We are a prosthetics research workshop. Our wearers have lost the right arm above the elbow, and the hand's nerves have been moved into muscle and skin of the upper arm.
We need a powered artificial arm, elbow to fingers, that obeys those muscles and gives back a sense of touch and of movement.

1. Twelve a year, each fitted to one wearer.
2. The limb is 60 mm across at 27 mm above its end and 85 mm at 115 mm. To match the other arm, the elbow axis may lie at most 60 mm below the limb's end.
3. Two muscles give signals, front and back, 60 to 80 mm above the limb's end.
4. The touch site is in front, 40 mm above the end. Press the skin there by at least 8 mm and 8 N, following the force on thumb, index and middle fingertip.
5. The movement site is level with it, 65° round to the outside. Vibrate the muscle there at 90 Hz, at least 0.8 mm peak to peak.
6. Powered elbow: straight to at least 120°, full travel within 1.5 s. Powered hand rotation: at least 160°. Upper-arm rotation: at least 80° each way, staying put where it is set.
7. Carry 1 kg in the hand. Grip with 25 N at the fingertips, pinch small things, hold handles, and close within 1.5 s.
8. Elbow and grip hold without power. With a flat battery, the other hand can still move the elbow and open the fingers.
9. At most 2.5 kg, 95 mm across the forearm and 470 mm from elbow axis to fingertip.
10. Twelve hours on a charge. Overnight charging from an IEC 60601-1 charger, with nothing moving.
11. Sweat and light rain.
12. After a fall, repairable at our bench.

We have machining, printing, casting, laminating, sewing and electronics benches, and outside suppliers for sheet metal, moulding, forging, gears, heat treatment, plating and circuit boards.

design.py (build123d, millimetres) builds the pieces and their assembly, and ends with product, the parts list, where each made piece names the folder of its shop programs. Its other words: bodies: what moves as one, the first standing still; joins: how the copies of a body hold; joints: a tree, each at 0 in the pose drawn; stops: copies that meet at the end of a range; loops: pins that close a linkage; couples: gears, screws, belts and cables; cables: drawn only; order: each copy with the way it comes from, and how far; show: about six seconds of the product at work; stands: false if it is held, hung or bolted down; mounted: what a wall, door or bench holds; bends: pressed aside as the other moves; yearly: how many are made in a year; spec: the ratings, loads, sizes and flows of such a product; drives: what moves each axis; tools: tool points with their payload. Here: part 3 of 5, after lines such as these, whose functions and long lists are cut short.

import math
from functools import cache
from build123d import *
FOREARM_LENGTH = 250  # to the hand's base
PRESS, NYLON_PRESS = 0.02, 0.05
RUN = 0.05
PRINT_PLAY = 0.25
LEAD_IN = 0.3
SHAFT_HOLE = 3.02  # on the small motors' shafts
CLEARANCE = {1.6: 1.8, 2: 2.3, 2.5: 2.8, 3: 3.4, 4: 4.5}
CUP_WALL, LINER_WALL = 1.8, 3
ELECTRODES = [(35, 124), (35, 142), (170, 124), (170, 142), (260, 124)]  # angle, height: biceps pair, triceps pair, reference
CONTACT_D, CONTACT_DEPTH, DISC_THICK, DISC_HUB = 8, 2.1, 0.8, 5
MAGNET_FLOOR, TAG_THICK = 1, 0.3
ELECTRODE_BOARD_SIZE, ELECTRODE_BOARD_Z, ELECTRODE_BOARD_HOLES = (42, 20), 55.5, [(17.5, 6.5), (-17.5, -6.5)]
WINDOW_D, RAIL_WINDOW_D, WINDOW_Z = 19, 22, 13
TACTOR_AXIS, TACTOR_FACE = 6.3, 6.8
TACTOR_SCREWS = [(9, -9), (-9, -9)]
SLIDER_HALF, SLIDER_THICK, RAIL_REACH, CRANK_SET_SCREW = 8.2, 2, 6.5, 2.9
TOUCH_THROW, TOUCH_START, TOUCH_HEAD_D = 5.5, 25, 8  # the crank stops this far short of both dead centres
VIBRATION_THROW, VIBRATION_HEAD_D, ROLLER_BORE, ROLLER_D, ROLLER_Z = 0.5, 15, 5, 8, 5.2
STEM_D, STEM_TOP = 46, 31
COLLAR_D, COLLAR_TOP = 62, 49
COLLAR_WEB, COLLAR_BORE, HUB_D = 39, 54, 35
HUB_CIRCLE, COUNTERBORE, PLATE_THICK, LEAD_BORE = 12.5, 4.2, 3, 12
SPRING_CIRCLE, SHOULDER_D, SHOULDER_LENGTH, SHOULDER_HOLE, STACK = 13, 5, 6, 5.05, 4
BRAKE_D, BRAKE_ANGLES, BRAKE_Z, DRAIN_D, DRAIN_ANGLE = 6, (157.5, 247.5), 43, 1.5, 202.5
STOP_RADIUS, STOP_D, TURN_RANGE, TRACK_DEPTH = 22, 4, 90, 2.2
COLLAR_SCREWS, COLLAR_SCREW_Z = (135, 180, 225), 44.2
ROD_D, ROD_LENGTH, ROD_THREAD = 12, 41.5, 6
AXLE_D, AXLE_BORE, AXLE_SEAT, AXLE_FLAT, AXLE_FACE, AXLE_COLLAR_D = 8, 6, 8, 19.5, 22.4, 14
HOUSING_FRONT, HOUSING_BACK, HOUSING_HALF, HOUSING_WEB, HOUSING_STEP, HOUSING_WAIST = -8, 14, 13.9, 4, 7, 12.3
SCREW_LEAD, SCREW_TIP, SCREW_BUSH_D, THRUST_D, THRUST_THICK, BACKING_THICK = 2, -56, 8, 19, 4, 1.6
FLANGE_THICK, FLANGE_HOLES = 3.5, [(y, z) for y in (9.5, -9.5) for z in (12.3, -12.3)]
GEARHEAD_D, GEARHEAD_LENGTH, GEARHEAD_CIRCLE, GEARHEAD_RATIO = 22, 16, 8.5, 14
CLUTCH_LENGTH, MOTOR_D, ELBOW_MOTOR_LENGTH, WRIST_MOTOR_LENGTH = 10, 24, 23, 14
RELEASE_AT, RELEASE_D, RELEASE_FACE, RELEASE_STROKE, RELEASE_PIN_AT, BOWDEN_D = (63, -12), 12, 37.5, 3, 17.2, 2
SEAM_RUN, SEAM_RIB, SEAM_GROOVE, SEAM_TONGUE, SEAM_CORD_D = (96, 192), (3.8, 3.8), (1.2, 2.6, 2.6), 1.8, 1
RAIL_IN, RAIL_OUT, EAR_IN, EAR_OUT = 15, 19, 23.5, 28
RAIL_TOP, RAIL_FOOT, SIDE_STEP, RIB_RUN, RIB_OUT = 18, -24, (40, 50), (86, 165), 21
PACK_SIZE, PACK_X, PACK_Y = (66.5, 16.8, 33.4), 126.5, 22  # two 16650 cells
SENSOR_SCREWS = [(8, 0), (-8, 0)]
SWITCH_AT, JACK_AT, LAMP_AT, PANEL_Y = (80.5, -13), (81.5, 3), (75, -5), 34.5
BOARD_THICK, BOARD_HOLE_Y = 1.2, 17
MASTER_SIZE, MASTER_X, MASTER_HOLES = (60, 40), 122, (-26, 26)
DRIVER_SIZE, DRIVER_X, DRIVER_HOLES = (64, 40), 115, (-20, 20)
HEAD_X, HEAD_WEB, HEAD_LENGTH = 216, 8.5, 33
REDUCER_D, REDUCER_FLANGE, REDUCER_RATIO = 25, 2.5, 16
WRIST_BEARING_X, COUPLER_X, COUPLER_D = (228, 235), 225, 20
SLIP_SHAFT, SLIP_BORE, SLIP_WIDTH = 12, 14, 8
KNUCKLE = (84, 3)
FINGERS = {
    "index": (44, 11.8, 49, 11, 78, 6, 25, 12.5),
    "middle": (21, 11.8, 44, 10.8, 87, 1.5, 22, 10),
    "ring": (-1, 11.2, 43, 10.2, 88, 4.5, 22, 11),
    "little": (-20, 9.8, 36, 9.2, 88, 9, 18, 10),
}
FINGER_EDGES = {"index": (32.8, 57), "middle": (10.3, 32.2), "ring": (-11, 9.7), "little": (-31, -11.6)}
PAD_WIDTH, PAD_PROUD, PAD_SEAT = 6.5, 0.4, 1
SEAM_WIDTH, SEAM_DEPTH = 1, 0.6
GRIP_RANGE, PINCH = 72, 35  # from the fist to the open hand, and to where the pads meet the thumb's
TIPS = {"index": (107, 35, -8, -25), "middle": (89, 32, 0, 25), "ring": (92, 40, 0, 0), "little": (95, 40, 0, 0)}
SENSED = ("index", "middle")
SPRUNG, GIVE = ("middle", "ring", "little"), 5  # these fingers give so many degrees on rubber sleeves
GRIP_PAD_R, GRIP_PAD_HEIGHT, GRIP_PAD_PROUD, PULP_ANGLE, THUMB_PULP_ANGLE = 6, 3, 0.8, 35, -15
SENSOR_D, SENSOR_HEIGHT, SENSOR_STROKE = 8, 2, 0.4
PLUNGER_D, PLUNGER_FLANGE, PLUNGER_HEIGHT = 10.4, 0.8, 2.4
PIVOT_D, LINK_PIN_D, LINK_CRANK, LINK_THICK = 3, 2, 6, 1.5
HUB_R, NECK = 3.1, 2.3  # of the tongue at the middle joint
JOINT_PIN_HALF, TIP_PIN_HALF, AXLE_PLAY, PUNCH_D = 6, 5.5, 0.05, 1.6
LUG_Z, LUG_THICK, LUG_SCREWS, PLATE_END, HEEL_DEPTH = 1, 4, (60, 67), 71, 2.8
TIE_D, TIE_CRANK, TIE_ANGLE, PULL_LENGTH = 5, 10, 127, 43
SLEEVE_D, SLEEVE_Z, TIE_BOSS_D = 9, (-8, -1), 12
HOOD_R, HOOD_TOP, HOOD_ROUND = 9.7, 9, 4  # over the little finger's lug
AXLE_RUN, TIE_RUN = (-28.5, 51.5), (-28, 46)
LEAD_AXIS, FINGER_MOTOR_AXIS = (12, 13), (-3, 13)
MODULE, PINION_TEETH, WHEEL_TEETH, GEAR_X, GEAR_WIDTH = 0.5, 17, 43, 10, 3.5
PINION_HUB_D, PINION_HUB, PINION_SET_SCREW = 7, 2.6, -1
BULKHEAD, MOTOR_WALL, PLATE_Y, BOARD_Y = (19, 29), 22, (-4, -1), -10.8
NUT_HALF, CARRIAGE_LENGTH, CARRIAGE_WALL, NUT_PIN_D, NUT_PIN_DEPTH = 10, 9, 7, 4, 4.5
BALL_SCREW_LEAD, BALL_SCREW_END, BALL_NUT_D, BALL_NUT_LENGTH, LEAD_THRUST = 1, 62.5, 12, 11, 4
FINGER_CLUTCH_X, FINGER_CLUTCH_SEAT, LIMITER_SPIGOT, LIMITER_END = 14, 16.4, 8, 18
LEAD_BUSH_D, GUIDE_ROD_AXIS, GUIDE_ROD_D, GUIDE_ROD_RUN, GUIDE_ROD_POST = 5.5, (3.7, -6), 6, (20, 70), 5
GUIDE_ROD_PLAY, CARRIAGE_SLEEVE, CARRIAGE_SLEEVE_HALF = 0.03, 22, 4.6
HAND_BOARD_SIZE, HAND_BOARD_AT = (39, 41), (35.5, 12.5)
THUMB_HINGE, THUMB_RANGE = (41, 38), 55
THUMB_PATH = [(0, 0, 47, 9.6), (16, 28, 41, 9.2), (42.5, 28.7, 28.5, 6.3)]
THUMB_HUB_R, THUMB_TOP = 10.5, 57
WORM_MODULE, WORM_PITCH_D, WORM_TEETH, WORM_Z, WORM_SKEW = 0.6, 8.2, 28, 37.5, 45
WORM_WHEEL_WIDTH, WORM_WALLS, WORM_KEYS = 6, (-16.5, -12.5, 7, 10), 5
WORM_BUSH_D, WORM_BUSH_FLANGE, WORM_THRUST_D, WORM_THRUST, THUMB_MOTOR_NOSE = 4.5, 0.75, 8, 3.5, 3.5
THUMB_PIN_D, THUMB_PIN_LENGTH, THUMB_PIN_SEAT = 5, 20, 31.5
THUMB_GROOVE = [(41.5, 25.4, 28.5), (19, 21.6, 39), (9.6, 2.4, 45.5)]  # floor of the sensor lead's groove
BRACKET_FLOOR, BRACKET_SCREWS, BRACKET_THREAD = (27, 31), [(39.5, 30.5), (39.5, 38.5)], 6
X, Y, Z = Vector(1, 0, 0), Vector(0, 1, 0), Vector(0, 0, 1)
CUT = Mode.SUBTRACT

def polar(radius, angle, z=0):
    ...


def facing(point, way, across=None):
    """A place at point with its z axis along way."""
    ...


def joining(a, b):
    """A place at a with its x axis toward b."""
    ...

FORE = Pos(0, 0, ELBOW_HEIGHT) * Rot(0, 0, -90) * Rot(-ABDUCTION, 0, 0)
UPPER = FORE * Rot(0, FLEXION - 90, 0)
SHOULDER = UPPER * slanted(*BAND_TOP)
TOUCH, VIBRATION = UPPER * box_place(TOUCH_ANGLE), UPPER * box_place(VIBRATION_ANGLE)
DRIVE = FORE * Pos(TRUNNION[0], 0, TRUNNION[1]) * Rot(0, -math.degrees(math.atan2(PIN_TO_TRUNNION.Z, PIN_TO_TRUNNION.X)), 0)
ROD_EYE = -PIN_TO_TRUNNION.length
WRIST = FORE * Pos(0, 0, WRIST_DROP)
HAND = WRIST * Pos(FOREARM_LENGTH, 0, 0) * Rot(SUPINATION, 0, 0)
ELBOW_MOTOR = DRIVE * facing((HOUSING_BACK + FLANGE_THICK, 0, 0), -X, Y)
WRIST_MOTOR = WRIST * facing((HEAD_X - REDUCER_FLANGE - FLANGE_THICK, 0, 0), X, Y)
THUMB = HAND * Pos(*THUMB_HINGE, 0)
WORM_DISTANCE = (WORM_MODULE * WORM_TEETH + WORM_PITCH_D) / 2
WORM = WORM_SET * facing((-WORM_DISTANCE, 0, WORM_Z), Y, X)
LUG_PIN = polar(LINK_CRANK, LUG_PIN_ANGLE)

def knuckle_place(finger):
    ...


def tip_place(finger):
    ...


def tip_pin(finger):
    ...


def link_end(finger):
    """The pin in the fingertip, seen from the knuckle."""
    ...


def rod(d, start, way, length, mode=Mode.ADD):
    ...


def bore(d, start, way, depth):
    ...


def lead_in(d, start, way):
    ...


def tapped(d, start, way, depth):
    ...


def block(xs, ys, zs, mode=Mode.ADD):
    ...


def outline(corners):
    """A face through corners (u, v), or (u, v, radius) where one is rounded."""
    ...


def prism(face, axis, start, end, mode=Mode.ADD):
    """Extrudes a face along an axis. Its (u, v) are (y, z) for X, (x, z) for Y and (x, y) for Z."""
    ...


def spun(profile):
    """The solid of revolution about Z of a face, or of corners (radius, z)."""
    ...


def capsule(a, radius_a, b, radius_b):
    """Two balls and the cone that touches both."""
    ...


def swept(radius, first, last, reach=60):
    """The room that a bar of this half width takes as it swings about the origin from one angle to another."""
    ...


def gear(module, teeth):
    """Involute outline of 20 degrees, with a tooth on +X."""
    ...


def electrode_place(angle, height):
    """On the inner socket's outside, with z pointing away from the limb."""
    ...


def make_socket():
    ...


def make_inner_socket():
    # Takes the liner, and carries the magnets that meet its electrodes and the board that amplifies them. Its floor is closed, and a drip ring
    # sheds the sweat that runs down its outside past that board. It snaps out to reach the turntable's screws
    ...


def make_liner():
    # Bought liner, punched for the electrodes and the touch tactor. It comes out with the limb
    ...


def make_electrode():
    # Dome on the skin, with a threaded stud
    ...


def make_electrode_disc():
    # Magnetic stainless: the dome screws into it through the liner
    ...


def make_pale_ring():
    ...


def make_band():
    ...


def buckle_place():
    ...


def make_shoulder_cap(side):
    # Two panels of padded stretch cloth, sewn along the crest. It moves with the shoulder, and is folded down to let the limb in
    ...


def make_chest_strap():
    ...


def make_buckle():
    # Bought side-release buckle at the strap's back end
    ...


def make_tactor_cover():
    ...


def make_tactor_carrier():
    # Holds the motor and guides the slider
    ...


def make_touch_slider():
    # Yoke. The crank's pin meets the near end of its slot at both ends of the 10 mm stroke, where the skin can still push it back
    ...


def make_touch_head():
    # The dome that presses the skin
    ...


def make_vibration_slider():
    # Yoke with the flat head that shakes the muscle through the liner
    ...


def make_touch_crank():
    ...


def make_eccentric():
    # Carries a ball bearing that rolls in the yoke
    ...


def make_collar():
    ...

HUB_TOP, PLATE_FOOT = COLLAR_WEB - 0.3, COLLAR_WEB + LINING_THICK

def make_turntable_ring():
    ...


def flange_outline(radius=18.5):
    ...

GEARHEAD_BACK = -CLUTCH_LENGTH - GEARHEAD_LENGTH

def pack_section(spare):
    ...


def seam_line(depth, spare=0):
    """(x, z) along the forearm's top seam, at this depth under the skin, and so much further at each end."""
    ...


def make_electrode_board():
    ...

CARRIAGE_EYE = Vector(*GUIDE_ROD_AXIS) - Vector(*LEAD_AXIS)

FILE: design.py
def make_carriage():
    # The ball nut screws into it, M10 x 1. Its long sleeve runs on the guide rod, and keeps from the screw the 12 N m of a grip on the index alone
    foot, wall, back = PLATE_Y[1] + 0.1 - LEAD_AXIS[0], CARRIAGE_WALL, -CARRIAGE_LENGTH / 2
    top, low, high = CARRIAGE_EYE.X + CARRIAGE_SLEEVE_HALF, CARRIAGE_EYE.Y - CARRIAGE_SLEEVE_HALF, CARRIAGE_EYE.Y + CARRIAGE_SLEEVE_HALF
    bridge = [(foot, low, 2), (top, low, 2), (top, high, 0.6), (0.5 - wall, high, 2.1), (0.5 - wall, -NUT_HALF, 2.1)]
    corners = bridge + [(wall, -NUT_HALF, 4.5), (wall, NUT_HALF, 4.5), (foot, NUT_HALF), (foot, 7.4), (-wall, 7.4, 3.1), (-wall, -7.4, 3.1), (foot, -7.4)]
    with BuildPart() as carriage:
        prism(outline(corners), Z, back, -back)
        prism(outline([*bridge[:3], (foot, high, 2)]), Z, -back, back + CARRIAGE_SLEEVE)
        bore(GUIDE_ROD_D, CARRIAGE_EYE + Z * back, Z, CARRIAGE_SLEEVE)
        lead_in(GUIDE_ROD_D, CARRIAGE_EYE + Z * (back + CARRIAGE_SLEEVE), -Z)
        bore(10, Z * back, Z, CARRIAGE_LENGTH)
        bore(NUT_PIN_D, Y * NUT_HALF, -Y, 2 * NUT_HALF)
        for side in (1, -1):
            lead_in(NUT_PIN_D, Y * side * NUT_HALF, -Y * side)
    return carriage.part


NUT_PIN_PROFILE = [
    (0, -NUT_PIN_DEPTH), (NUT_PIN_D / 2 - 0.3, -NUT_PIN_DEPTH), ((NUT_PIN_D + PRESS) / 2, 0.4 - NUT_PIN_DEPTH), ((NUT_PIN_D + PRESS) / 2, 0),
    ((TIE_D - RUN) / 2, 0), ((TIE_D - RUN) / 2, 1.7), (3.4, 1.7), (3.4, 2.6), (3.1, 2.9), (0, 2.9),
]


def make_nut_pin():
    with BuildPart() as pin:
        add(spun(NUT_PIN_PROFILE))
    return pin.part


def flat_link(length, hole, eye, shank):
    with BuildPart() as link:
        with BuildSketch():
            with Locations((length / 2, 0)):
                Rectangle(length, shank)
            with Locations((0, 0), (length, 0)):
                Circle(eye / 2)
                Circle(hole / 2, mode=CUT)
        extrude(amount=LINK_THICK)
    return link.part


def make_pull_link():
    # The two hold the tie rod square: with all the drive on the index, one pulls 770 N and the other pushes 320
    return flat_link(PULL_LENGTH, TIE_D + RUN, 8.6, 6)


def make_curl_link(finger):
    # Crosses the finger from the knuckle lug to the tip, which it curls
    return flat_link((link_end(finger) - LUG_PIN).length, LINK_PIN_D + RUN, 4.8, 2.6)


def make_knuckle_lug():
    # Its heel bears on the palm frame's front edge, which lines the four lugs up and takes the grip's pull
    foot, back, heel = PLATE_Y[1] - KNUCKLE[1], LUG_SCREWS[0] - 3.5 - KNUCKLE[0], PLATE_END - KNUCKLE[0]
    with BuildPart() as lug:
        prism(outline([(back, foot), (heel, foot), (heel, foot - HEEL_DEPTH), (heel + 2, foot - HEEL_DEPTH), (heel + 5, foot, 2.1), (2.6, foot, 2.1), (5.7, -6.2, 2.5), (8.5, -3.1, 2.3), (3.3, 3.6, 3.5), (back, 3.6, 1)]), Z, 0, LUG_THICK)
        bore(2, (heel, foot, 0), Z, LUG_THICK)
        bore(PIVOT_D, (0, 0, 0), Z, LUG_THICK)
        lead_in(PIVOT_D, (0, 0, 0), Z)
        bore(2, (0, 0, LUG_THICK / 2), -Y, 5)
        bore(LINK_PIN_D - PRESS, LUG_PIN, Z, LUG_THICK)
        for x in LUG_SCREWS:
            bore(2, (x - KNUCKLE[0], foot, LUG_THICK / 2), Y, 9)
    return lug.part


def shaft_profile(d, length):
    return [(0, 0), (d / 2 - 0.4, 0), (d / 2, 0.4), (d / 2, length - 0.4), (d / 2 - 0.4, length), (0, length)]


def make_knuckle_axle():
    # Hardened; it slides through the lugs, and their set screws hold it
    with BuildPart() as axle:
        add(spun(shaft_profile(PIVOT_D - AXLE_PLAY, AXLE_RUN[1] - AXLE_RUN[0])))
    return axle.part


def make_guide_rod():
    # Hardened, and bonded into the palm frame at both ends
    with BuildPart() as guide:
        add(spun(shaft_profile(GUIDE_ROD_D - GUIDE_ROD_PLAY, GUIDE_ROD_RUN[1] - GUIDE_ROD_RUN[0])))
    return guide.part


TIE_LENGTH = TIE_RUN[1] - TIE_RUN[0]
TIE_PROFILE = shaft_profile(TIE_D, TIE_LENGTH)[:3] + [(TIE_D / 2, TIE_LENGTH - 3), (1.2, TIE_LENGTH), (0, TIE_LENGTH)]


def make_tie_rod():
    # Hardened. It is pressed into the index finger and draws the others by rubber sleeves; its point picks up the links' eyes
    with BuildPart() as tie:
        add(spun(TIE_PROFILE))
    return tie.part


def make_joint_pin():
    # Its lower end is knurled and bites into the fingertip
    with BuildPart() as pin:
        add(spun(shaft_profile(PIVOT_D, 2 * JOINT_PIN_HALF)))
    return pin.part


def make_tip_pin():
    # Its lower end is knurled and bites into the fingertip
    with BuildPart() as pin:
        add(spun(shaft_profile(LINK_PIN_D, 2 * TIP_PIN_HALF)))
    return pin.part


def finger_band(finger, start, end, inner, outer):
    """An arc over the finger's back, between two offsets from its skin. It ends before the flats beside the neighbours thin it."""
    z, radius, length, end_radius, *_ = FINGERS[finger]
    skin = lambda x: radius + (end_radius - radius) * x / length
    corners = [(start, skin(start) + inner), (end, skin(end) + inner), (end, skin(end) + outer, 0.6), (start, skin(start) + outer, 0.6)]
    below, above = (min(round(math.degrees(math.asin(min(abs(edge - z) / skin((start + end) / 2), 1)))), most) for edge, most in zip(FINGER_EDGES[finger], (90, 82)))
    return Rot(180 - above, 0, 0) * Solid.revolve(outline(corners), above + below, Axis.X)


def between_neighbours(finger):
    block((-60, 60), (-60, 60), [z - FINGERS[finger][0] for z in FINGER_EDGES[finger]], Mode.INTERSECT)


def ball_radius(finger):
    return FINGERS[finger][3] - 1.5


def knuckle_lens(finger, inner, outer, spare=0):
    """A band over the knuckle that narrows toward both ends."""
    _, radius, _, _, _, start, *_ = FINGERS[finger]
    with BuildPart(mode=Mode.PRIVATE) as lens:
        with BuildSketch(Plane.XZ):
            with Locations((start + PAD_WIDTH / 2, 0)):
                Ellipse(PAD_WIDTH / 2 + spare, 1.15 * radius + spare)
        extrude(amount=20, both=True)
        add(finger_band(finger, start - 1, start + PAD_WIDTH + 1, inner, outer), mode=Mode.INTERSECT)
    return lens.part


def make_knuckle_pad(finger):
    # A bumper on the knuckle, which takes the fist's knocks
    with BuildPart() as pad:
        add(knuckle_lens(finger, 0.05 - PAD_SEAT, PAD_PROUD))
        between_neighbours(finger)
    return pad.part


def make_joint_rim(finger):
    # Covers the gap of the middle joint
    length = FINGERS[finger][2]
    with BuildPart() as rim:
        add(finger_band(finger, length - PAD_WIDTH - 0.5, length - 0.5, 0.05 - PAD_SEAT, PAD_PROUD))
        between_neighbours(finger)
    return rim.part


def make_finger(finger):
    z, radius, length, end_radius, flexion, *_ = FINGERS[finger]
    ball, slit = ball_radius(finger) + 0.4, LINK_THICK / 2 + PRINT_PLAY
    tie, curl = polar(TIE_CRANK, TIE_ANGLE - flexion), TIPS[finger][0]
    with BuildPart() as segment:
        add(capsule((0, 0, 0), radius, (length, 0, 0), end_radius))
        if finger == "little":  # its small knuckle is fuller toward the ring finger, to keep a wall over the lug
            add(spun([(0, 0), (HOOD_R, 0), (HOOD_R, HOOD_TOP, HOOD_ROUND), (0, HOOD_TOP)]))
        block((length - 2.5, 70), (-20, 20), (-20, 20), CUT)
        add(knuckle_lens(finger, -PAD_SEAT, 2, 0.05), mode=CUT)
        add(finger_band(finger, length - PAD_WIDTH - 0.55, length + 1, -PAD_SEAT, 2), mode=CUT)
        with Locations((length, 0)):
            add(Rot(90, 0, 0) * Solid.make_sphere(ball), mode=CUT)
            with Locations(Rot(0, 0, curl - 90)):  # crease
                block((-ball - 0.1, 5), (0.5, 25), (-20, 20), CUT)
            block((-ball - 2, 0), (-HUB_R, NECK), (-3.6, 3.6))  # tongue
            rod(2 * HUB_R, -Z * 3.6, Z, 7.2)
            bore(PIVOT_D + 0.2, (0, 0, -5), Z, 10)
        with BuildSketch(Plane.XY.offset(SLEEVE_Z[0])):  # arm of the tie rod
            SlotCenterPoint(tie / 2, tie, TIE_BOSS_D)
        extrude(amount=SLEEVE_Z[1] - SLEEVE_Z[0] + 0.2)
        between_neighbours(finger)
        prism(outline([(-3.8, -8.7, 5.5), (3, -8.7, 3), (9, -6.8), (length - 8, -3.6), (length + 6, -3.6), (length + 6, 20), (-20, 20), (-20, -3), (-8, -3)]), Z, -slit, slit, CUT)  # way of the link
        lug_room = [(-20, -5.8), (-7, -5.2), (-3.7, -8.8, 6), (4.8, -8.5, 6.5), (9.1, -2, 3), (tie.X + 5.2, tie.Y - 4), (tie.X + 5.2, 20), (-20, 20)]
        prism(outline(lug_room), Z, slit - 0.1, LUG_Z + LUG_THICK + PRINT_PLAY, CUT)
        if finger in SPRUNG:
            bore(PIVOT_D + 0.2, (0, 0, -20), Z, 40)
            bore(SLEEVE_D, tie - Z * 20, Z, 20)
            bore(TIE_D + 2.4, tie, Z, 20)
        else:  # a punch drives axle and tie rod out again from here
            bore(PIVOT_D + 0.2, (0, 0, -20), Z, 28)
            bore(TIE_D - NYLON_PRESS, tie - Z * 20, Z, 20)
            for at in (Vector(), tie):
                bore(PUNCH_D + 0.6, at, Z, 20)
        bore(LINK_PIN_D + 0.3, LUG_PIN.rotate(Axis.Z, -flexion), -Z, 20)  # way in for the link's pin
    return segment.part


def tip_centre(finger):
    (*_, middle, tip), (_, bend, lean, _) = FINGERS[finger], TIPS[finger]
    return X * middle + polar(tip, bend, lean)


def pad_place(centre, radius, angle, tilt=0):
    """Under the grip pad on a digit's round end, with z pointing out of it."""
    way, up = (polar(math.cos(math.radians(a)), angle, math.sin(math.radians(a))) for a in (tilt, tilt + 90))
    return facing(Vector(centre) + way * (radius + GRIP_PAD_PROUD - GRIP_PAD_HEIGHT), way, up)


def sensor_place(finger):
    _, bend, _, tilt = TIPS[finger]
    return pad_place(tip_centre(finger), ball_radius(finger) - 2.2, bend + PULP_ANGLE, tilt)


SENSOR_FLOOR = -PLUNGER_HEIGHT - SENSOR_HEIGHT


def pad_seat(sensed):
    """Cuts the flat for a grip pad, or the pocket for sensor and plunger and the rim that the plunger lands on."""
    bore(2 * GRIP_PAD_R + 0.6, -Z * (PLUNGER_FLANGE + SENSOR_STROKE) * sensed, Z, 9)
    if sensed:
        bore(SENSOR_D + 0.6, Z * SENSOR_FLOOR, Z, 9)


def lead_groove(floor):
    """Cuts a groove for a sensor's lead, open to the left of its way."""
    for a, b in zip(floor, floor[1:]):
        along = Vector(b) - Vector(a)
        with Locations(facing(a, along, along.cross(Z))):
            block((-9, 0), (-0.6, 0.6), (-0.5, along.length + 0.5), CUT)


def make_grip_pad():
    # Rubber pulp of each digit. It grips, and passes a touch from any side to the sensor under it
    with BuildPart() as pad:
        with Locations((0, 0, GRIP_PAD_HEIGHT - GRIP_PAD_R)):
            Sphere(GRIP_PAD_R)
        split(bisect_by=Plane.XY)
    return pad.part


def make_pad_plunger():
    # At 10 N it has pressed the soft sensor by SENSOR_STROKE. Then its flange lands on the digit, which takes the rest of the grip
    spigot = SENSOR_D / 2 + 0.1
    with BuildPart() as plunger:
        add(spun([(0, -PLUNGER_HEIGHT), (spigot - LEAD_IN, -PLUNGER_HEIGHT), (spigot, LEAD_IN - PLUNGER_HEIGHT), (spigot, -PLUNGER_FLANGE), (PLUNGER_D / 2, -PLUNGER_FLANGE), (PLUNGER_D / 2, 0), (0, 0)]))
    return plunger.part


def finger_groove(finger):
    floor = ball_radius(finger) - 2.6
    return [Vector(10, floor, 0), Vector(FINGERS[finger][6] - 4, floor - 1, 0), (sensor_place(finger) * Pos(0, -3.6, SENSOR_FLOOR + 0.3)).position]


def make_fingertip(finger):
    ball, middle, slit, straight = ball_radius(finger), FINGERS[finger][6], LINK_THICK / 2 + PRINT_PLAY, 180 - TIPS[finger][0]
    with BuildPart() as tip:
        add(capsule((0, 0, 0), ball, (middle, 0, 0), ball - 0.6))
        add(capsule((middle + 0.6, 0.4, 0), ball - 1, tip_centre(finger), ball - 2.2))
        floor = ball - 0.6 - SEAM_DEPTH  # seam at the outer joint
        add(facing(X * (middle - 2.5), X, Y) * spun([(floor, 0), (ball + 1, 0), (ball + 1, SEAM_WIDTH), (floor, SEAM_WIDTH)]), mode=CUT)
        cheek = 3.6 + PRINT_PLAY  # the tongue's slot leaves 1.6 of wall round the link's pin, which bears over its whole length
        prism(swept(NECK + PRINT_PLAY, straight, straight + 30, 20), Z, -cheek, cheek, CUT)
        prism(swept(HUB_R + PRINT_PLAY, straight + 30, straight + GRIP_RANGE + 12, 20), Z, -cheek, cheek, CUT)
        with Locations(tip_pin(finger)):
            prism(swept(2.8, straight + 8, straight + 95, 20), Z, -slit, slit, CUT)
        bore(PIVOT_D - NYLON_PRESS, Z * JOINT_PIN_HALF, -Z, 20)
        bore(LINK_PIN_D - NYLON_PRESS, tip_pin(finger) + Z * TIP_PIN_HALF, -Z, 20)
        for at in (Vector(), tip_pin(finger)):  # for a punch
            bore(PUNCH_D, at, Z, 20)
        with Locations(sensor_place(finger)):
            pad_seat(finger in SENSED)
        if finger in SENSED:
            lead_groove(finger_groove(finger))
    return tip.part


def thumb_sensor_place():
    *centre, radius = THUMB_PATH[2]
    return pad_place(centre, radius, THUMB_PULP_ANGLE)


THUMB_ROOT, THUMB_JOINT = (Vector(p[:3]) for p in THUMB_PATH[:2])


def thumb_band_place():
    along = THUMB_JOINT - THUMB_ROOT
    return Plane(THUMB_ROOT, x_dir=along, z_dir=along.cross(Z.cross(along))).location * Rot(-64, 0, 0)


def thumb_band(inner, outer, spare=0):
    """Half a ring over the thumb's back, just before its joint."""
    joint_r, end = THUMB_PATH[1][3], (THUMB_JOINT - THUMB_ROOT).length - 0.5
    corners = [(end - PAD_WIDTH - spare, joint_r + inner), (end + spare, joint_r + inner), (end + spare, joint_r + outer, 0.6), (end - PAD_WIDTH - spare, joint_r + outer, 0.6)]
    return thumb_band_place() * Rot(94, 0, 0) * Solid.revolve(outline(corners), 172, Axis.X)


def make_thumb_pad():
    with BuildPart() as pad:
        add(thumb_band(0.05 - PAD_SEAT, PAD_PROUD + 0.1))
    return pad.part


def make_thumb():
    (*root, root_r), (*joint, joint_r), (*tip, tip_r) = THUMB_PATH
    foot, seat = WORM_Z - WORM_WHEEL_WIDTH / 2, WORM_Z + WORM_WHEEL_WIDTH / 2
    with BuildPart() as thumb:
        add(spun([(0, foot), (THUMB_HUB_R, foot), (THUMB_HUB_R, THUMB_TOP, 5), (0, THUMB_TOP)]))
        add(capsule(root, root_r, joint, joint_r))
        add(capsule(Vector(joint) + X * 0.8, joint_r - 0.5, tip, tip_r))
        add(thumb_band(-PAD_SEAT, 4, 0.05), mode=CUT)
        bore(WORM_MODULE * (WORM_TEETH + 2) + 0.4, Z * seat, -Z, 10)
        with Locations(Rot(0, 0, WORM_SKEW - THUMB_RANGE / 2)):  # open toward the worm
            block((-20, -1), (-20, 20), (foot, seat), CUT)
        with BuildPart(mode=CUT):
            add(spun([(8.4, seat - 1), (14, seat - 1), (14, seat + 2.4), (8.4, seat + 2.4)]))
            with Locations(Rot(0, 0, WORM_SKEW - THUMB_RANGE / 2)):
                block((-20, -1), (-20, 20), (0, 60), Mode.INTERSECT)
        bore(THUMB_PIN_D + 0.2, Z * foot, Z, 30)
        bore(8.4, Z * (THUMB_PIN_SEAT + THUMB_PIN_LENGTH - 0.25), Z, 12)
        with Locations(Rot(0, 0, WORM_SKEW)):
            for side in (1, -1):
                bore(2.5 - NYLON_PRESS, (0, side * WORM_KEYS, seat), Z, 6.5)
        lead_groove(THUMB_GROOVE)
        with Locations(thumb_sensor_place()):
            pad_seat(True)
    return thumb.part


WORM_LEAD = math.pi * WORM_MODULE
WORM_HELIX = math.degrees(math.atan(WORM_MODULE / WORM_PITCH_D))
WORM_WHEEL_BLANK = [((THUMB_PIN_D + RUN) / 2, -WORM_WHEEL_WIDTH / 2), (WORM_MODULE * (WORM_TEETH + 2) / 2, -WORM_WHEEL_WIDTH / 2), (WORM_MODULE * (WORM_TEETH + 2) / 2, WORM_WHEEL_WIDTH / 2), ((THUMB_PIN_D + RUN) / 2, WORM_WHEEL_WIDTH / 2)]


def make_worm_wheel():
    twist = math.degrees(WORM_WHEEL_WIDTH / WORM_PITCH_D / WORM_TEETH)
    teeth = gear(WORM_MODULE, WORM_TEETH).outer_wire()
    with BuildPart() as wheel:
        add(Solid.make_loft([Pos(0, 0, side * WORM_WHEEL_WIDTH / 2) * Rot(0, 0, side * twist) * teeth for side in (-1, 1)], ruled=True))
        bore(2 * WORM_WHEEL_BLANK[0][0], -Z * 5, Z, 10)
        for side in (1, -1):
            bore(2.5 - PRESS, (0, side * WORM_KEYS, -5), Z, 10)
    return wheel.part


WORM_TIP_R, WORM_ROOT_R = WORM_PITCH_D / 2 + WORM_MODULE, WORM_PITCH_D / 2 - 1.25 * WORM_MODULE
WORM_GROOVE = WORM_LEAD / 2 + 0.02 - 2.5 * WORM_MODULE * math.tan(math.radians(20))  # width at the root
WORM_END = WORM_WALLS[2] - WORM_BUSH_FLANGE - RUN
WORM_BACK, WORM_RUN_OUT = WORM_WALLS[1] + WORM_THRUST, (-5.7, -3.2)
WORM_BLANK = [(SHAFT_HOLE / 2, WORM_BACK), (3.6, WORM_BACK), (3.6, WORM_RUN_OUT[0]), *((WORM_ROOT_R - 0.1, z) for z in WORM_RUN_OUT), (WORM_TIP_R, WORM_RUN_OUT[1]), (WORM_TIP_R, 4.5),
              (WORM_ROOT_R - 0.1, 4.5), (WORM_ROOT_R - 0.1, WORM_END), (SHAFT_HOLE / 2, WORM_END)]
WORM_SET_SCREW = (WORM_BACK + WORM_RUN_OUT[0]) / 2


def make_worm():
    # A grip thrusts it toward the motor with 240 N, a knock with 500. A ball bearing takes that into the bracket, so the set screw
    # is tightened with the worm pushed against it. The flanged bush takes the light thrust of opening
    reach = WORM_TIP_R + 0.1
    flank = WORM_GROOVE / 2 + (reach - WORM_ROOT_R) * math.tan(math.radians(20))
    section = Plane.XZ * outline([(WORM_ROOT_R, -WORM_GROOVE / 2), (reach, -flank), (reach, flank), (WORM_ROOT_R, WORM_GROOVE / 2)])
    groove = Solid.sweep(section, Wire([Edge.make_helix(WORM_LEAD, WORM_LEAD, WORM_ROOT_R)]), is_frenet=True)
    with BuildPart() as worm:
        add(Rot(0, 0, 100) * spun([(SHAFT_HOLE / 2, WORM_BLANK[3][1])] + WORM_BLANK[3:]))
        for turn in range(-3, 3):
            add(Pos(0, 0, turn * WORM_LEAD) * groove, mode=CUT)
        add(Rot(0, 0, 100) * spun(WORM_BLANK[:3] + [(SHAFT_HOLE / 2, WORM_BLANK[2][1])]))
        bore(2, (0, -4, WORM_SET_SCREW), Y, 4)
    return worm.part


def make_thumb_bracket():
    # Carries the thumb's pin, worm and motor
    near, near_face, far_face, far = WORM_WALLS
    low, floor = BRACKET_FLOOR
    to_worm = Pos(*THUMB_HINGE) * Rot(0, 0, WORM_SKEW)
    spot = lambda x, y: tuple((to_worm * Pos(x, y)).position)[:2]
    foot_x = BRACKET_SCREWS[0][0]
    plan = [(foot_x - 4.5, PLATE_Y[1]), (foot_x + 4.5, PLATE_Y[1]), (foot_x + 4.5, 10, 4), (*spot(-5.5, near), 0.5), (*spot(-5.5, near_face), 3), (*spot(5, -4.6), 4), (*spot(5, 5), 4),
            (*spot(-8.5, far), 1), (*spot(-15.5, far), 1), (*spot(-18.5, near_face + 2), 3), (foot_x - 4.5, 14, 4)]
    with BuildPart() as bracket:
        prism(outline(plan), Z, low, floor)
        block((foot_x - 4.5, foot_x + 4.5), (PLATE_Y[1], 7), (floor, WORM_Z + 5))
        with Locations(to_worm):
            block((-WORM_DISTANCE - 5.5, -WORM_DISTANCE + 5.5), (near, near_face), (low, WORM_Z + 5))
            block((-WORM_DISTANCE - 3.3, -WORM_DISTANCE + 3.3), (far_face, far - 0.2), (low, WORM_Z + 5))
            rod(9, (0, 0, floor), Z, WORM_Z - WORM_WHEEL_WIDTH / 2 - 0.05 - floor)
            bore(4, (0, 0, low), Z, 10)
            bore(THUMB_PIN_D, (0, 0, THUMB_PIN_SEAT), Z, 10)  # the pin's shoulder stands in here
            bore(6, (-WORM_DISTANCE, near, WORM_Z), Y, near_face - near)
            bore(WORM_BUSH_D, (-WORM_DISTANCE, far_face, WORM_Z), Y, 4)
        for x, z in BRACKET_SCREWS:
            tapped(3, (x, PLATE_Y[1], z), Y, BRACKET_THREAD)
    return bracket.part


# ---------------------------------------------------------------- Bought parts

CAP_HEADS = {1.6: (3, 1.5), 2: (3.8, 1.5), 2.5: (4.5, 2), 3: (5.5, 2.5), 4: (7, 3)}  # head, key
SCREW_NUT_X = ROD_EYE + ROD_LENGTH  # where the roller nut bears on the push rod
STUB_D, STUB_END = 4, HOUSING_BACK + FLANGE_THICK + 4.5
FINGER_MOTOR_SIZE, THUMB_MOTOR_SIZE, TACTOR_MOTOR_SIZE = (14, 49), (12, 30), (10, 12)
TOUCH_MOTOR_LENGTH, VIBRATION_MOTOR_LENGTH = 21, 15
SENSOR_THICK, SPRING_HEIGHT = 3, (HUB_TOP + SHOULDER_LENGTH - PLATE_FOOT - PLATE_THICK) / STACK  # each disc spring is 0.7 high when free


def turned(profile, key=None):
    """A round part; key: the size, top and depth of its hexagon socket."""
    with BuildPart() as part:
        add(spun(profile))
        if key:
            with BuildSketch(Plane.XY.offset(key[1])):
                RegularPolygon(key[0] / 2, 6, major_radius=False)
            extrude(amount=-key[2], mode=CUT)
    return part.part


def shank(d, length):
    return [(0, -length), (0.38 * d, -length), (d / 2, 0.12 * d - length)]


def flatted(d, start, end, mode=Mode.ADD):
    """A shaft, or its hole, with one flat."""
    with BuildPart(mode=Mode.PRIVATE) as shaft:
        rod(d, Z * start, Z, end - start)
        block((d / 2 - 0.5, d), (-d, d), (start, end), CUT)
    add(shaft.part, mode=mode)


@cache
def make_cap_screw(d, length):
    head, key = CAP_HEADS[d]
    return turned(shank(d, length) + [(d / 2, 0), (head / 2, 0), (head / 2, 0.9 * d), (head / 2 - 0.1 * d, d), (0, d)], (key, d, 0.55 * d))


@cache
def make_countersunk_screw(d, length):
    return turned(shank(d, length) + [(d / 2, -0.62 * d), (1.12 * d, 0), (0, 0)], (0.65 * d, 0, 0.5 * d))


def make_button_screw(d, length):
    return turned(shank(d, length) + [(d / 2, 0), (0.95 * d, 0), (0.95 * d, 0.15 * d), (0.4 * d, 0.55 * d), (0, 0.55 * d)], (0.65 * d, 0.55 * d, 0.35 * d))


@cache
def make_pan_screw(d, length, head, height):
    return turned(shank(d, length) + [(d / 2, 0), (head / 2, 0), (head / 2, height, height / 2), (0, height)], (0.6 * d, height, height / 2))


def make_set_screw(d, length):
    return turned(shank(d, length) + [(d / 2, 0), (0, 0)], (0.45 * d, 0, 0.4 * d))


@cache
def make_shoulder_screw(d, length):
    return turned(shank(4, 4.5) + [(2, 0), (d / 2 - 0.01, 0), (d / 2 - 0.01, length), (4, length), (4, length + 3.5), (0, length + 3.5)], (2.5, length + 3.5, 2))


def make_brake_screw():
    return turned([(0, 0), (2, 0), (2, 1), (2.3, 1), (BRAKE_D / 2, 1.7), (BRAKE_D / 2, 9), (0, 9)], (3, 9, 3))


def make_thin_nut(d, flats, height):
    with BuildPart() as nut:
        with BuildSketch():
            RegularPolygon(flats / 2, 6, major_radius=False)
            Circle(d / 2, mode=CUT)
        extrude(amount=height)
    return nut.part


@cache
def make_dowel(d, length):
    return turned([(0, 0), (0.4 * d, 0), (d / 2, 0.1 * d), (d / 2, length - 0.1 * d), (0.4 * d, length), (0, length)])


@cache
def make_ring(inner, outer, start, end):
    return turned([(inner / 2, start), (outer / 2, start), (outer / 2, end), (inner / 2, end)])


def make_inner_ring(inner, outer, width):
    return make_ring(inner, inner + 0.32 * (outer - inner), 0, width)


def make_outer_ring(inner, outer, width):
    race, rim = (inner + 0.32 * (outer - inner)) / 2 + 0.03, (outer - 0.3 * (outer - inner)) / 2
    return turned([(race, 0.3), (rim, 0.3), (rim, 0), (outer / 2, 0), (outer / 2, width), (rim, width), (rim, width - 0.3), (race, width - 0.3)])


def make_bush(inner, length, flange):
    return turned([(inner / 2 + 0.015, -1), (flange / 2, -1), (flange / 2, 0), (inner / 2 + 1, 0), (inner / 2 + 1, length - 1), (inner / 2 + 0.015, length - 1)])


def make_grommet(hole, length, wall):
    return turned([(hole / 2 - wall, -length), (hole / 2, -length), (hole / 2, 0), (hole / 2 + wall + 0.3, 0), (hole / 2 + wall + 0.3, wall + 0.3), (hole / 2 - wall, wall + 0.3)])


@cache
def make_disc_spring():
    return turned([(2.6, SPRING_HEIGHT / 2 - 0.4), (5, -SPRING_HEIGHT / 2), (5, 0.4 - SPRING_HEIGHT / 2), (2.6, SPRING_HEIGHT / 2)])


def make_circlip(groove, width, gap):
    """width is negative for a ring in a bore."""
    with BuildPart() as clip:
        with BuildSketch():
            radii = groove / 2, groove / 2 + width
            Circle(max(radii))
            Circle(min(radii), mode=CUT)
            Rectangle(gap, groove, align=(Align.CENTER, Align.MAX), mode=CUT)
        extrude(amount=1.2)
    return clip.part

def make_roller_screw():
    with BuildPart() as screw:
        collar, end = HOUSING_FRONT - 3, HOUSING_BACK - 0.3
        add(spun([(0, SCREW_TIP), (3, SCREW_TIP), (3.5, SCREW_TIP + 0.5), (3.5, collar), (8, collar), (8, HOUSING_FRONT), (3, HOUSING_FRONT), (3, end), (0, end)]))
        flatted(STUB_D, end, STUB_END)
    return screw.part


def make_roller_nut():
    return turned([(3.53, -4.5), (5, -4.5), (5, 0), (7, 0), (7, 10), (3.53, 10)])


def make_clutch_case():
    with BuildPart() as case:
        add(spun([(4.53, -CLUTCH_LENGTH), (GEARHEAD_D / 2, -CLUTCH_LENGTH), (GEARHEAD_D / 2, 0), (4.98, 0), (4.98, 1.5), (3.6, 1.5), (3.6, 0), (4.53, 0)]))
        with PolarLocations(GEARHEAD_CIRCLE, 3, 90):
            bore(CLEARANCE[2], (0, 0, 0), -Z, CLUTCH_LENGTH)
    return case.part


def make_release_clutch_case():
    with BuildPart() as case:
        add(make_clutch_case())
        block((-2.4, 2.4), (GEARHEAD_D / 2 - 0.5, RELEASE_PIN_AT + 2.2), (-CLUTCH_LENGTH, 0))
        bore(2.56, (0, RELEASE_PIN_AT, -8.5), Z, 4 + RELEASE_STROKE)
        bore(BOWDEN_D, (0, RELEASE_PIN_AT, 0), -Z, 2)
    return case.part


def make_release_barrel():
    top = RELEASE_FACE - RAIL_OUT
    return turned([(BOWDEN_D / 2, RAIL_IN - RAIL_OUT), (3, RAIL_IN - RAIL_OUT), (3, 0), (RELEASE_D / 2, 0), (RELEASE_D / 2, top), (2.03, top), (2.03, top - 5),
                   (3.03, top - 5), (3.03, top - 7 - RELEASE_STROKE), (BOWDEN_D / 2, top - 7 - RELEASE_STROKE)])


def make_release_knob():
    top, foot = RELEASE_FACE - RAIL_OUT, -7 - RELEASE_STROKE
    return turned([(0, top + foot), (3, top + foot), (3, top + foot + 2), (2, top + foot + 2), (2, top + 1.5), (RELEASE_D / 2, top + 1.5, 0.5), (RELEASE_D / 2, top + 4, 1.5), (0, top + 4)])


def make_seam_cord():
    with BuildPart() as cord:
        with BuildLine() as groove:
            Spline(*((x, SEAM_GROOVE[2] - SEAM_CORD_D / 2, z) for x, z in seam_line(sum(SEAM_GROOVE[:2]) / 2, -1.5)))
        with BuildSketch(Plane(groove.line @ 0, z_dir=groove.line % 0)):
            Circle(SEAM_CORD_D / 2)
        sweep(path=groove.line)
    return cord.part


def make_lamp():
    return turned([(0, -2.6), (1.9, -2.6), (1.9, -1.6), (1.5, -1.6), (1.5, 2, 1.4), (0, 2)])


def make_clutch_hub():
    with BuildPart() as hub:
        rod(9, -Z * 0.1, -Z, CLUTCH_LENGTH - 0.2)
        flatted(STUB_D, -CLUTCH_LENGTH, 0, CUT)
    return hub.part


def make_gear_motor(length):
    # Gearhead and stator
    back = GEARHEAD_BACK - length
    with BuildPart() as case:
        add(spun([(0, back + 1.5), (10, back + 1.5), (10, GEARHEAD_BACK), (GEARHEAD_D / 2, GEARHEAD_BACK), (GEARHEAD_D / 2, -CLUTCH_LENGTH), (0, -CLUTCH_LENGTH)]))
        bore(6.06, -Z * CLUTCH_LENGTH, -Z, 6)
        bore(3.06, Z * back, Z, -back - CLUTCH_LENGTH)
        with PolarLocations(GEARHEAD_CIRCLE, 3, 90):
            bore(2, -Z * CLUTCH_LENGTH, -Z, 4)
    return case.part


def make_motor_bell(length):
    sun, lip, back = -CLUTCH_LENGTH - 6.5, GEARHEAD_BACK - 3, GEARHEAD_BACK - length
    return turned([(0, back), (MOTOR_D / 2, back), (MOTOR_D / 2, lip), (10.3, lip), (10.3, back + 1.4), (1.5, back + 1.4), (1.5, sun), (0, sun)])


def make_gear_motor_shaft():
    with BuildPart() as shaft:
        rod(6, -Z * (CLUTCH_LENGTH - 0.1), -Z, 6.05)
        flatted(STUB_D, 0.1 - CLUTCH_LENGTH, -5)
    return shaft.part


def make_reducer_case():
    with BuildPart() as case:
        prism(flange_outline(), Z, -REDUCER_FLANGE, 0)
        rod(REDUCER_D, (0, 0, 0), Z, HEAD_WEB - 0.5)
        bore(6.06, -Z * REDUCER_FLANGE, Z, 10)
        bore(18.06, Z * 3, Z, 10)
        with Locations(*FLANGE_HOLES):
            bore(CLEARANCE[2.5], (0, 0, 0), -Z, REDUCER_FLANGE)
    return case.part


def make_reducer_input():
    with BuildPart() as shaft:
        rod(6, Z * 2.5, -Z, 2.5 + REDUCER_FLANGE + FLANGE_THICK - 0.1)
        flatted(STUB_D, -REDUCER_FLANGE - FLANGE_THICK - 4.5, -REDUCER_FLANGE)
    return shaft.part


def make_reducer_output():
    with BuildPart() as disc:
        rod(18, Z * 3.05, Z, COUPLER_X - HEAD_X - 3.15)
        add(Pos(0, 0, COUPLER_X - HEAD_X - 0.1) * spun(shaft_profile(SLIP_SHAFT, SLIP_WIDTH + 0.3)))
    return disc.part


def make_finger_motor():
    d, length = FINGER_MOTOR_SIZE
    with BuildPart() as case:
        add(spun([(0, -length), (d / 2, -length), (d / 2, 0), (2.98, 0), (2.98, 1.5), (1.53, 1.5), (1.53, -6), (0, -6)]))
        for side in (1, -1):
            bore(1.6, (0, side * 5.5, 0), -Z, 3)
    return case.part


def make_finger_clutch():
    length, seat = BULKHEAD[0] - FINGER_CLUTCH_X, FINGER_CLUTCH_SEAT - FINGER_CLUTCH_X
    with BuildPart() as case:
        add(spun([(1.53, 0), (7, 0), (7, length), (2.98, length), (2.98, length + 1.2), (2.53, length + 1.2), (2.53, 0.9), (1.53, 0.9)]))
        for side in (1, -1):
            bore(CLEARANCE[1.6], (0, side * 5.5, 0), Z, length)
            bore(3.3, (0, side * 5.5, 0), Z, seat)
    return case.part


def make_finger_clutch_hub():
    length, shaft = BULKHEAD[0] - FINGER_CLUTCH_X, FINGER_CLUTCH_X - GEAR_X + PINION_HUB
    with BuildPart() as hub:
        add(spun(shank(3, shaft) + [(1.5, 0.95), (2.5, 0.95), (2.5, length + 1), (0, length + 1)]))
        block((-2, -1), (-2, 2), (-shaft, PINION_HUB + 0.5 - shaft), CUT)
        flatted(3, 1.8, length + 1, CUT)
    return hub.part


def make_finger_motor_shaft():
    with BuildPart() as shaft:
        rod(3, -Z * 5.95, Z, 7.5)
        flatted(3, 1.5, MOTOR_WALL - FINGER_CLUTCH_X - 2)
    return shaft.part


def make_torque_limiter():
    start, step = GEAR_X - 0.2, GEAR_X + GEAR_WIDTH
    with BuildPart() as limiter:
        add(spun([(0, start), (LIMITER_SPIGOT / 2, start), (LIMITER_SPIGOT / 2, step), (7, step), (7, LIMITER_END), (0, LIMITER_END)]))
        flatted(4, start, LIMITER_END, CUT)
    return limiter.part


def make_ball_screw():
    collar, end, nut = BULKHEAD[1], BALL_SCREW_END, GEAR_X - 0.2
    with BuildPart() as screw:
        add(spun([(0, nut - 2.4), (1.6, nut - 2.4), (2, nut - 2), (2, collar), (4, collar), (4, collar + 1), (3, collar + 1), (3, end), (4, end), (4, end + 1), (0, end + 1)]))
        block((1.5, 3), (-3, 3), (0, LIMITER_END), CUT)
    return screw.part


def make_ball_nut():
    return turned([(3.03, -6), (5, -6), (5, 0), (BALL_NUT_D / 2, 0), (BALL_NUT_D / 2, BALL_NUT_LENGTH), (3.03, BALL_NUT_LENGTH)])


def make_thumb_motor():
    d, length = THUMB_MOTOR_SIZE
    return turned([(0, -length), (d / 2, -length), (d / 2, 0), (3, 0), (3, THUMB_MOTOR_NOSE), (1.53, THUMB_MOTOR_NOSE), (1.53, -6), (0, -6)])


def make_tactor_motor(length):
    thick, width = TACTOR_MOTOR_SIZE
    with BuildPart() as case:
        block((-thick / 2, thick / 2), (-width / 2, width / 2), (-9, 0))
        rod(width, -Z * 9, -Z, length - 9)
        block((-thick / 2, thick / 2), (-width, width), (-length, 0), Mode.INTERSECT)
        bore(3.06, (0, 0, 0), -Z, 6)
    return case.part


def make_motor_shaft(length, flat):
    """flat: the height of the set screw, which bears on a flat toward -X."""
    with BuildPart() as shaft:
        add(spun(shank(3, 5.95) + [(1.5, length - 0.3), (1.2, length), (0, length)]))
        block((-2, -1), (-2, 2), (flat - 1.6, flat + 2.2), CUT)
    return shaft.part


def make_worm_bush():
    seat = (WORM_BUSH_D + NYLON_PRESS) / 2
    return turned([(1.515, -WORM_BUSH_FLANGE), (3.75, -WORM_BUSH_FLANGE), (3.75, 0), (seat, 0), (seat, 3 - WORM_BUSH_FLANGE), (1.515, 3 - WORM_BUSH_FLANGE)])


def make_angle_sensor():
    with BuildPart() as sensor:
        with BuildSketch():
            SlotOverall(21, 10)
            with Locations(*SENSOR_SCREWS):
                Circle(CLEARANCE[2] / 2, mode=CUT)
        extrude(amount=SENSOR_THICK)
        bore(AXLE_D + 1, (0, 0, 0), Z, 0.8)
    return sensor.part


def make_cell_pack():
    with BuildPart() as pack:
        prism(pack_section(0), X, -PACK_SIZE[0] / 2, PACK_SIZE[0] / 2)
        fillet(pack.faces().filter_by(Axis.X).edges(), 0.8)
    return pack.part


def make_switch_housing():
    with BuildPart() as housing:
        prism(outline([(x * 7.5, y * 5.25, 1) for x, y in ((1, 1), (-1, 1), (-1, -1), (1, -1))]), Z, 0, 1.5)
        block((-6.6, 6.6), (-4.1, 4.1), (-10.5, 0))
        for side in (1, -1):
            prism(outline([(side * 6.5, -1.3), (side * 7.3, -2.2), (side * 6.5, -6.8)]), Y, -1.9, 1.9)
        block((-5.6, 5.6), (-3.4, 3.4), (-4, 1.5), CUT)
        bore(1.26, (0, -3.85, 0.75), Y, 7.7)
        for x in (0, 5):
            block((x - 0.4, x + 0.4), (-1.4, 1.4), (-13.5, -10.5))
    return housing.part


def make_switch_rocker():
    with BuildPart() as rocker:
        with Locations(Pos(0, 0, 0.75) * Rot(0, 11, 0)):
            prism(outline([(0, 1.1), (5, 2.1), (5, -2), (-5, -2), (-5, 2.1)]), Y, -3.3, 3.3)
            rod(1.2, -Y * 3.8, Y, 7.6)
    return rocker.part


def make_contact_magnet():
    return turned([(2.29, 0), (CONTACT_D / 2, 0), (CONTACT_D / 2, 2), (1.1, 2), (1.1, 1.19)])


def make_solder_tag():
    with BuildPart() as tag:
        with BuildSketch():
            Circle(2.25)
            with Locations((0, -3.5)):
                SlotOverall(7, 2.4, rotation=90)
            Circle(1.1, mode=CUT)
        extrude(amount=TAG_THICK)
    return tag.part


def make_charging_socket():
    return turned([(0, -13), (3.25, -13), (3.25, -8), (4, -8), (4, 0), (5, 0), (5, 2), (2.85, 2), (2.85, -7), (1, -7), (1, 0), (0, 0)])


def make_force_sensor():
    return make_ring(0, SENSOR_D, SENSOR_FLOOR, SENSOR_FLOOR + SENSOR_HEIGHT)


# ---------------------------------------------------------------- Places

SIDES = (1, -1)
BOXES = (TOUCH, VIBRATION)
TOUCH_SHAFT, VIBRATION_SHAFT = (box * Pos(TACTOR_AXIS, 0, TACTOR_FACE) for box in BOXES)
TOUCH_CRANK = TOUCH_SHAFT * Rot(0, 0, TOUCH_START)
MOTORS = (ELBOW_MOTOR, WRIST_MOTOR)
SCREW = DRIVE * facing((0, 0, 0), X, Y)
REDUCER = WRIST * facing((HEAD_X, 0, 0), X, Y)
COUPLER = HAND * facing((COUPLER_X - FOREARM_LENGTH, 0, 0), X, Y)
LEAD = HAND * facing((0, *LEAD_AXIS), X, Y)
FINGER_MOTOR = HAND * facing((MOTOR_WALL, *FINGER_MOTOR_AXIS), -X, Y)
PINION = HAND * facing((GEAR_X, *FINGER_MOTOR_AXIS), X, Y)
FINGER_CLUTCH = PINION * Pos(0, 0, FINGER_CLUTCH_X - GEAR_X)
THUMB_MOTOR = WORM * Pos(0, 0, WORM_WALLS[0])
SWITCH = FORE * facing((SWITCH_AT[0], PANEL_Y, SWITCH_AT[1]), Y, X)
JACK = FORE * facing((JACK_AT[0], PANEL_Y, JACK_AT[1]), Y, X)
RELEASE = FORE * facing((RELEASE_AT[0], RAIL_OUT, RELEASE_AT[1]), Y, X)
RELEASE_PIN = ELBOW_MOTOR * Pos(0, RELEASE_PIN_AT, -8.5)
MASTER = FORE * Pos(MASTER_X, 0, RAIL_TOP)
DRIVER = FORE * facing((DRIVER_X, 0, RAIL_FOOT), -Z, X)
HAND_BOARD = HAND * facing((HAND_BOARD_AT[0], BOARD_Y, HAND_BOARD_AT[1]), -Y, X)
ELECTRODE_PLACES = [UPPER * electrode_place(*e) for e in ELECTRODES]
ELECTRODE_BOARD = UPPER * facing(Z * ELECTRODE_BOARD_Z, -Z, X)
PAD_PLACES = [THUMB * thumb_sensor_place()] + [tip_place(f) * sensor_place(f) for f in FINGERS]
SENSOR_PLACES = PAD_PLACES[:1 + len(SENSED)]


def across(frame, side, x, y, z):
    """On one side of a frame, with z pointing outward."""
    return frame * facing((x, side * y, z), Y * side, X)


def radial(frame, radius, angle, height):
    return frame * facing(polar(radius, angle, height), polar(1, angle), Z)


def curl_link_place(finger):
    return knuckle_place(finger) * joining(LUG_PIN, link_end(finger)) * Pos(0, 0, -LINK_THICK / 2)


def hub_places(radius, start, height):
    return [UPPER * Pos(polar(radius, start + 90 * k, height)) for k in range(4)]


if __name__ == "__main__":
    assembly = Compound(children=[
        # Socket and harness
        UPPER * make_socket(),  # Socket-1
        UPPER * make_inner_socket(),  # Inner socket-1
        UPPER * make_liner(),  # Liner-1
        *[place * Pos(0, 0, -CUP_WALL - LINER_WALL) * make_electrode() for place in ELECTRODE_PLACES],  # Electrode
        *[place * Pos(0, 0, -CUP_WALL - LINER_WALL) * make_electrode_disc() for place in ELECTRODE_PLACES],  # Electrode disc
        *[place * Pos(0, 0, -CONTACT_DEPTH) * make_contact_magnet() for place in ELECTRODE_PLACES],  # Contact magnet
        *[place * facing(Z * (0.05 - CONTACT_DEPTH), -Z) * make_countersunk_screw(2, 6) for place in ELECTRODE_PLACES],  # Contact screw
        *[place * Pos(0, 0, MAGNET_FLOOR) * make_solder_tag() for place in ELECTRODE_PLACES],  # Contact tag
        *[place * Pos(0, 0, MAGNET_FLOOR + TAG_THICK) * make_thin_nut(2, 4, 1.6) for place in ELECTRODE_PLACES],  # Contact nut
        ELECTRODE_BOARD * make_electrode_board(),  # Electrode board-1
        *[ELECTRODE_BOARD * Pos(x, -y, 0) * make_ring(2, 3, -3, 0) for x, y in ELECTRODE_BOARD_HOLES],  # Cup insert
        *[ELECTRODE_BOARD * Pos(x, -y, BOARD_THICK) * make_pan_screw(2, 4, 4, 1.6) for x, y in ELECTRODE_BOARD_HOLES],  # Electrode board screw
        UPPER * make_pale_ring(),  # Pale ring-1
        UPPER * make_band(),  # Band-1
        SHOULDER * make_shoulder_cap(1),  # Shoulder cap front-1
        SHOULDER * make_shoulder_cap(-1),  # Shoulder cap back-1
        SHOULDER * make_chest_strap(),  # Chest strap-1
        SHOULDER * buckle_place() * make_buckle(),  # Buckle-1
        # Tactors
        *[box * make_tactor_carrier() for box in BOXES],  # Tactor carrier
        *[box * make_tactor_cover() for box in BOXES],  # Tactor cover
        *[box * facing((0, y, z), X) * make_ring(2, 3, -3, 0) for box in BOXES for y, z in TACTOR_SCREWS],  # Carrier insert
        *[box * facing((1.2, y, z), X) * make_pan_screw(2, 4, 4, 1.6) for box in BOXES for y, z in TACTOR_SCREWS],  # Carrier screw
        TOUCH_SHAFT * make_tactor_motor(TOUCH_MOTOR_LENGTH),  # Touch motor-1
        TOUCH_CRANK * make_motor_shaft(5, CRANK_SET_SCREW),  # Touch motor shaft-1
        TOUCH_CRANK * make_touch_crank(),  # Touch crank-1
        TOUCH_CRANK * facing((-5, 0, CRANK_SET_SCREW), -X) * make_set_screw(2, 4),  # Crank set screw-1
        TOUCH_CRANK * Pos(TOUCH_THROW, 0, 1.2) * make_dowel(LINK_PIN_D, 6),  # Crank pin-1
        TOUCH * Pos(0, 0, WINDOW_Z) * make_touch_slider(),  # Touch slider-1
        TOUCH * Pos(0, 0, WINDOW_Z) * make_touch_head(),  # Touch head-1
        VIBRATION_SHAFT * make_tactor_motor(VIBRATION_MOTOR_LENGTH),  # Vibration motor-1
        VIBRATION_SHAFT * Rot(0, 0, 180) * make_motor_shaft(5, CRANK_SET_SCREW),  # Vibration motor shaft-1
        VIBRATION_SHAFT * Pos(VIBRATION_THROW, 0, 0) * make_eccentric(),  # Eccentric-1
        VIBRATION_SHAFT * facing((4, 0, CRANK_SET_SCREW), X) * make_set_screw(2, 3),  # Eccentric set screw-1
        VIBRATION_SHAFT * Pos(VIBRATION_THROW, 0, ROLLER_Z) * make_ring(ROLLER_BORE, ROLLER_D, 0, 2),  # Eccentric bearing-1
        VIBRATION * Pos(0, 0, WINDOW_Z) * make_vibration_slider(),  # Vibration slider-1
        # Turntable and stem
        UPPER * make_collar(),  # Collar-1
        *[radial(UPPER, COLLAR_BORE / 2 - 0.3, a, COLLAR_SCREW_Z) * make_ring(3, 4, -4, 0) for a in COLLAR_SCREWS],  # Socket insert
        *[radial(UPPER, COLLAR_D / 2 - 0.3, a, COLLAR_SCREW_Z) * make_countersunk_screw(3, 8) for a in COLLAR_SCREWS],  # Collar screw
        UPPER * make_turntable_ring(),  # Turntable ring-1
        UPPER * Pos(-STOP_RADIUS, 0, STEM_TOP) * make_dowel(STOP_D, 6),  # Stop pin-1
        *[place * make_cap_screw(4, 10) for place in hub_places(HUB_CIRCLE, 45, HUB_TOP - COUNTERBORE)],  # Ring screw
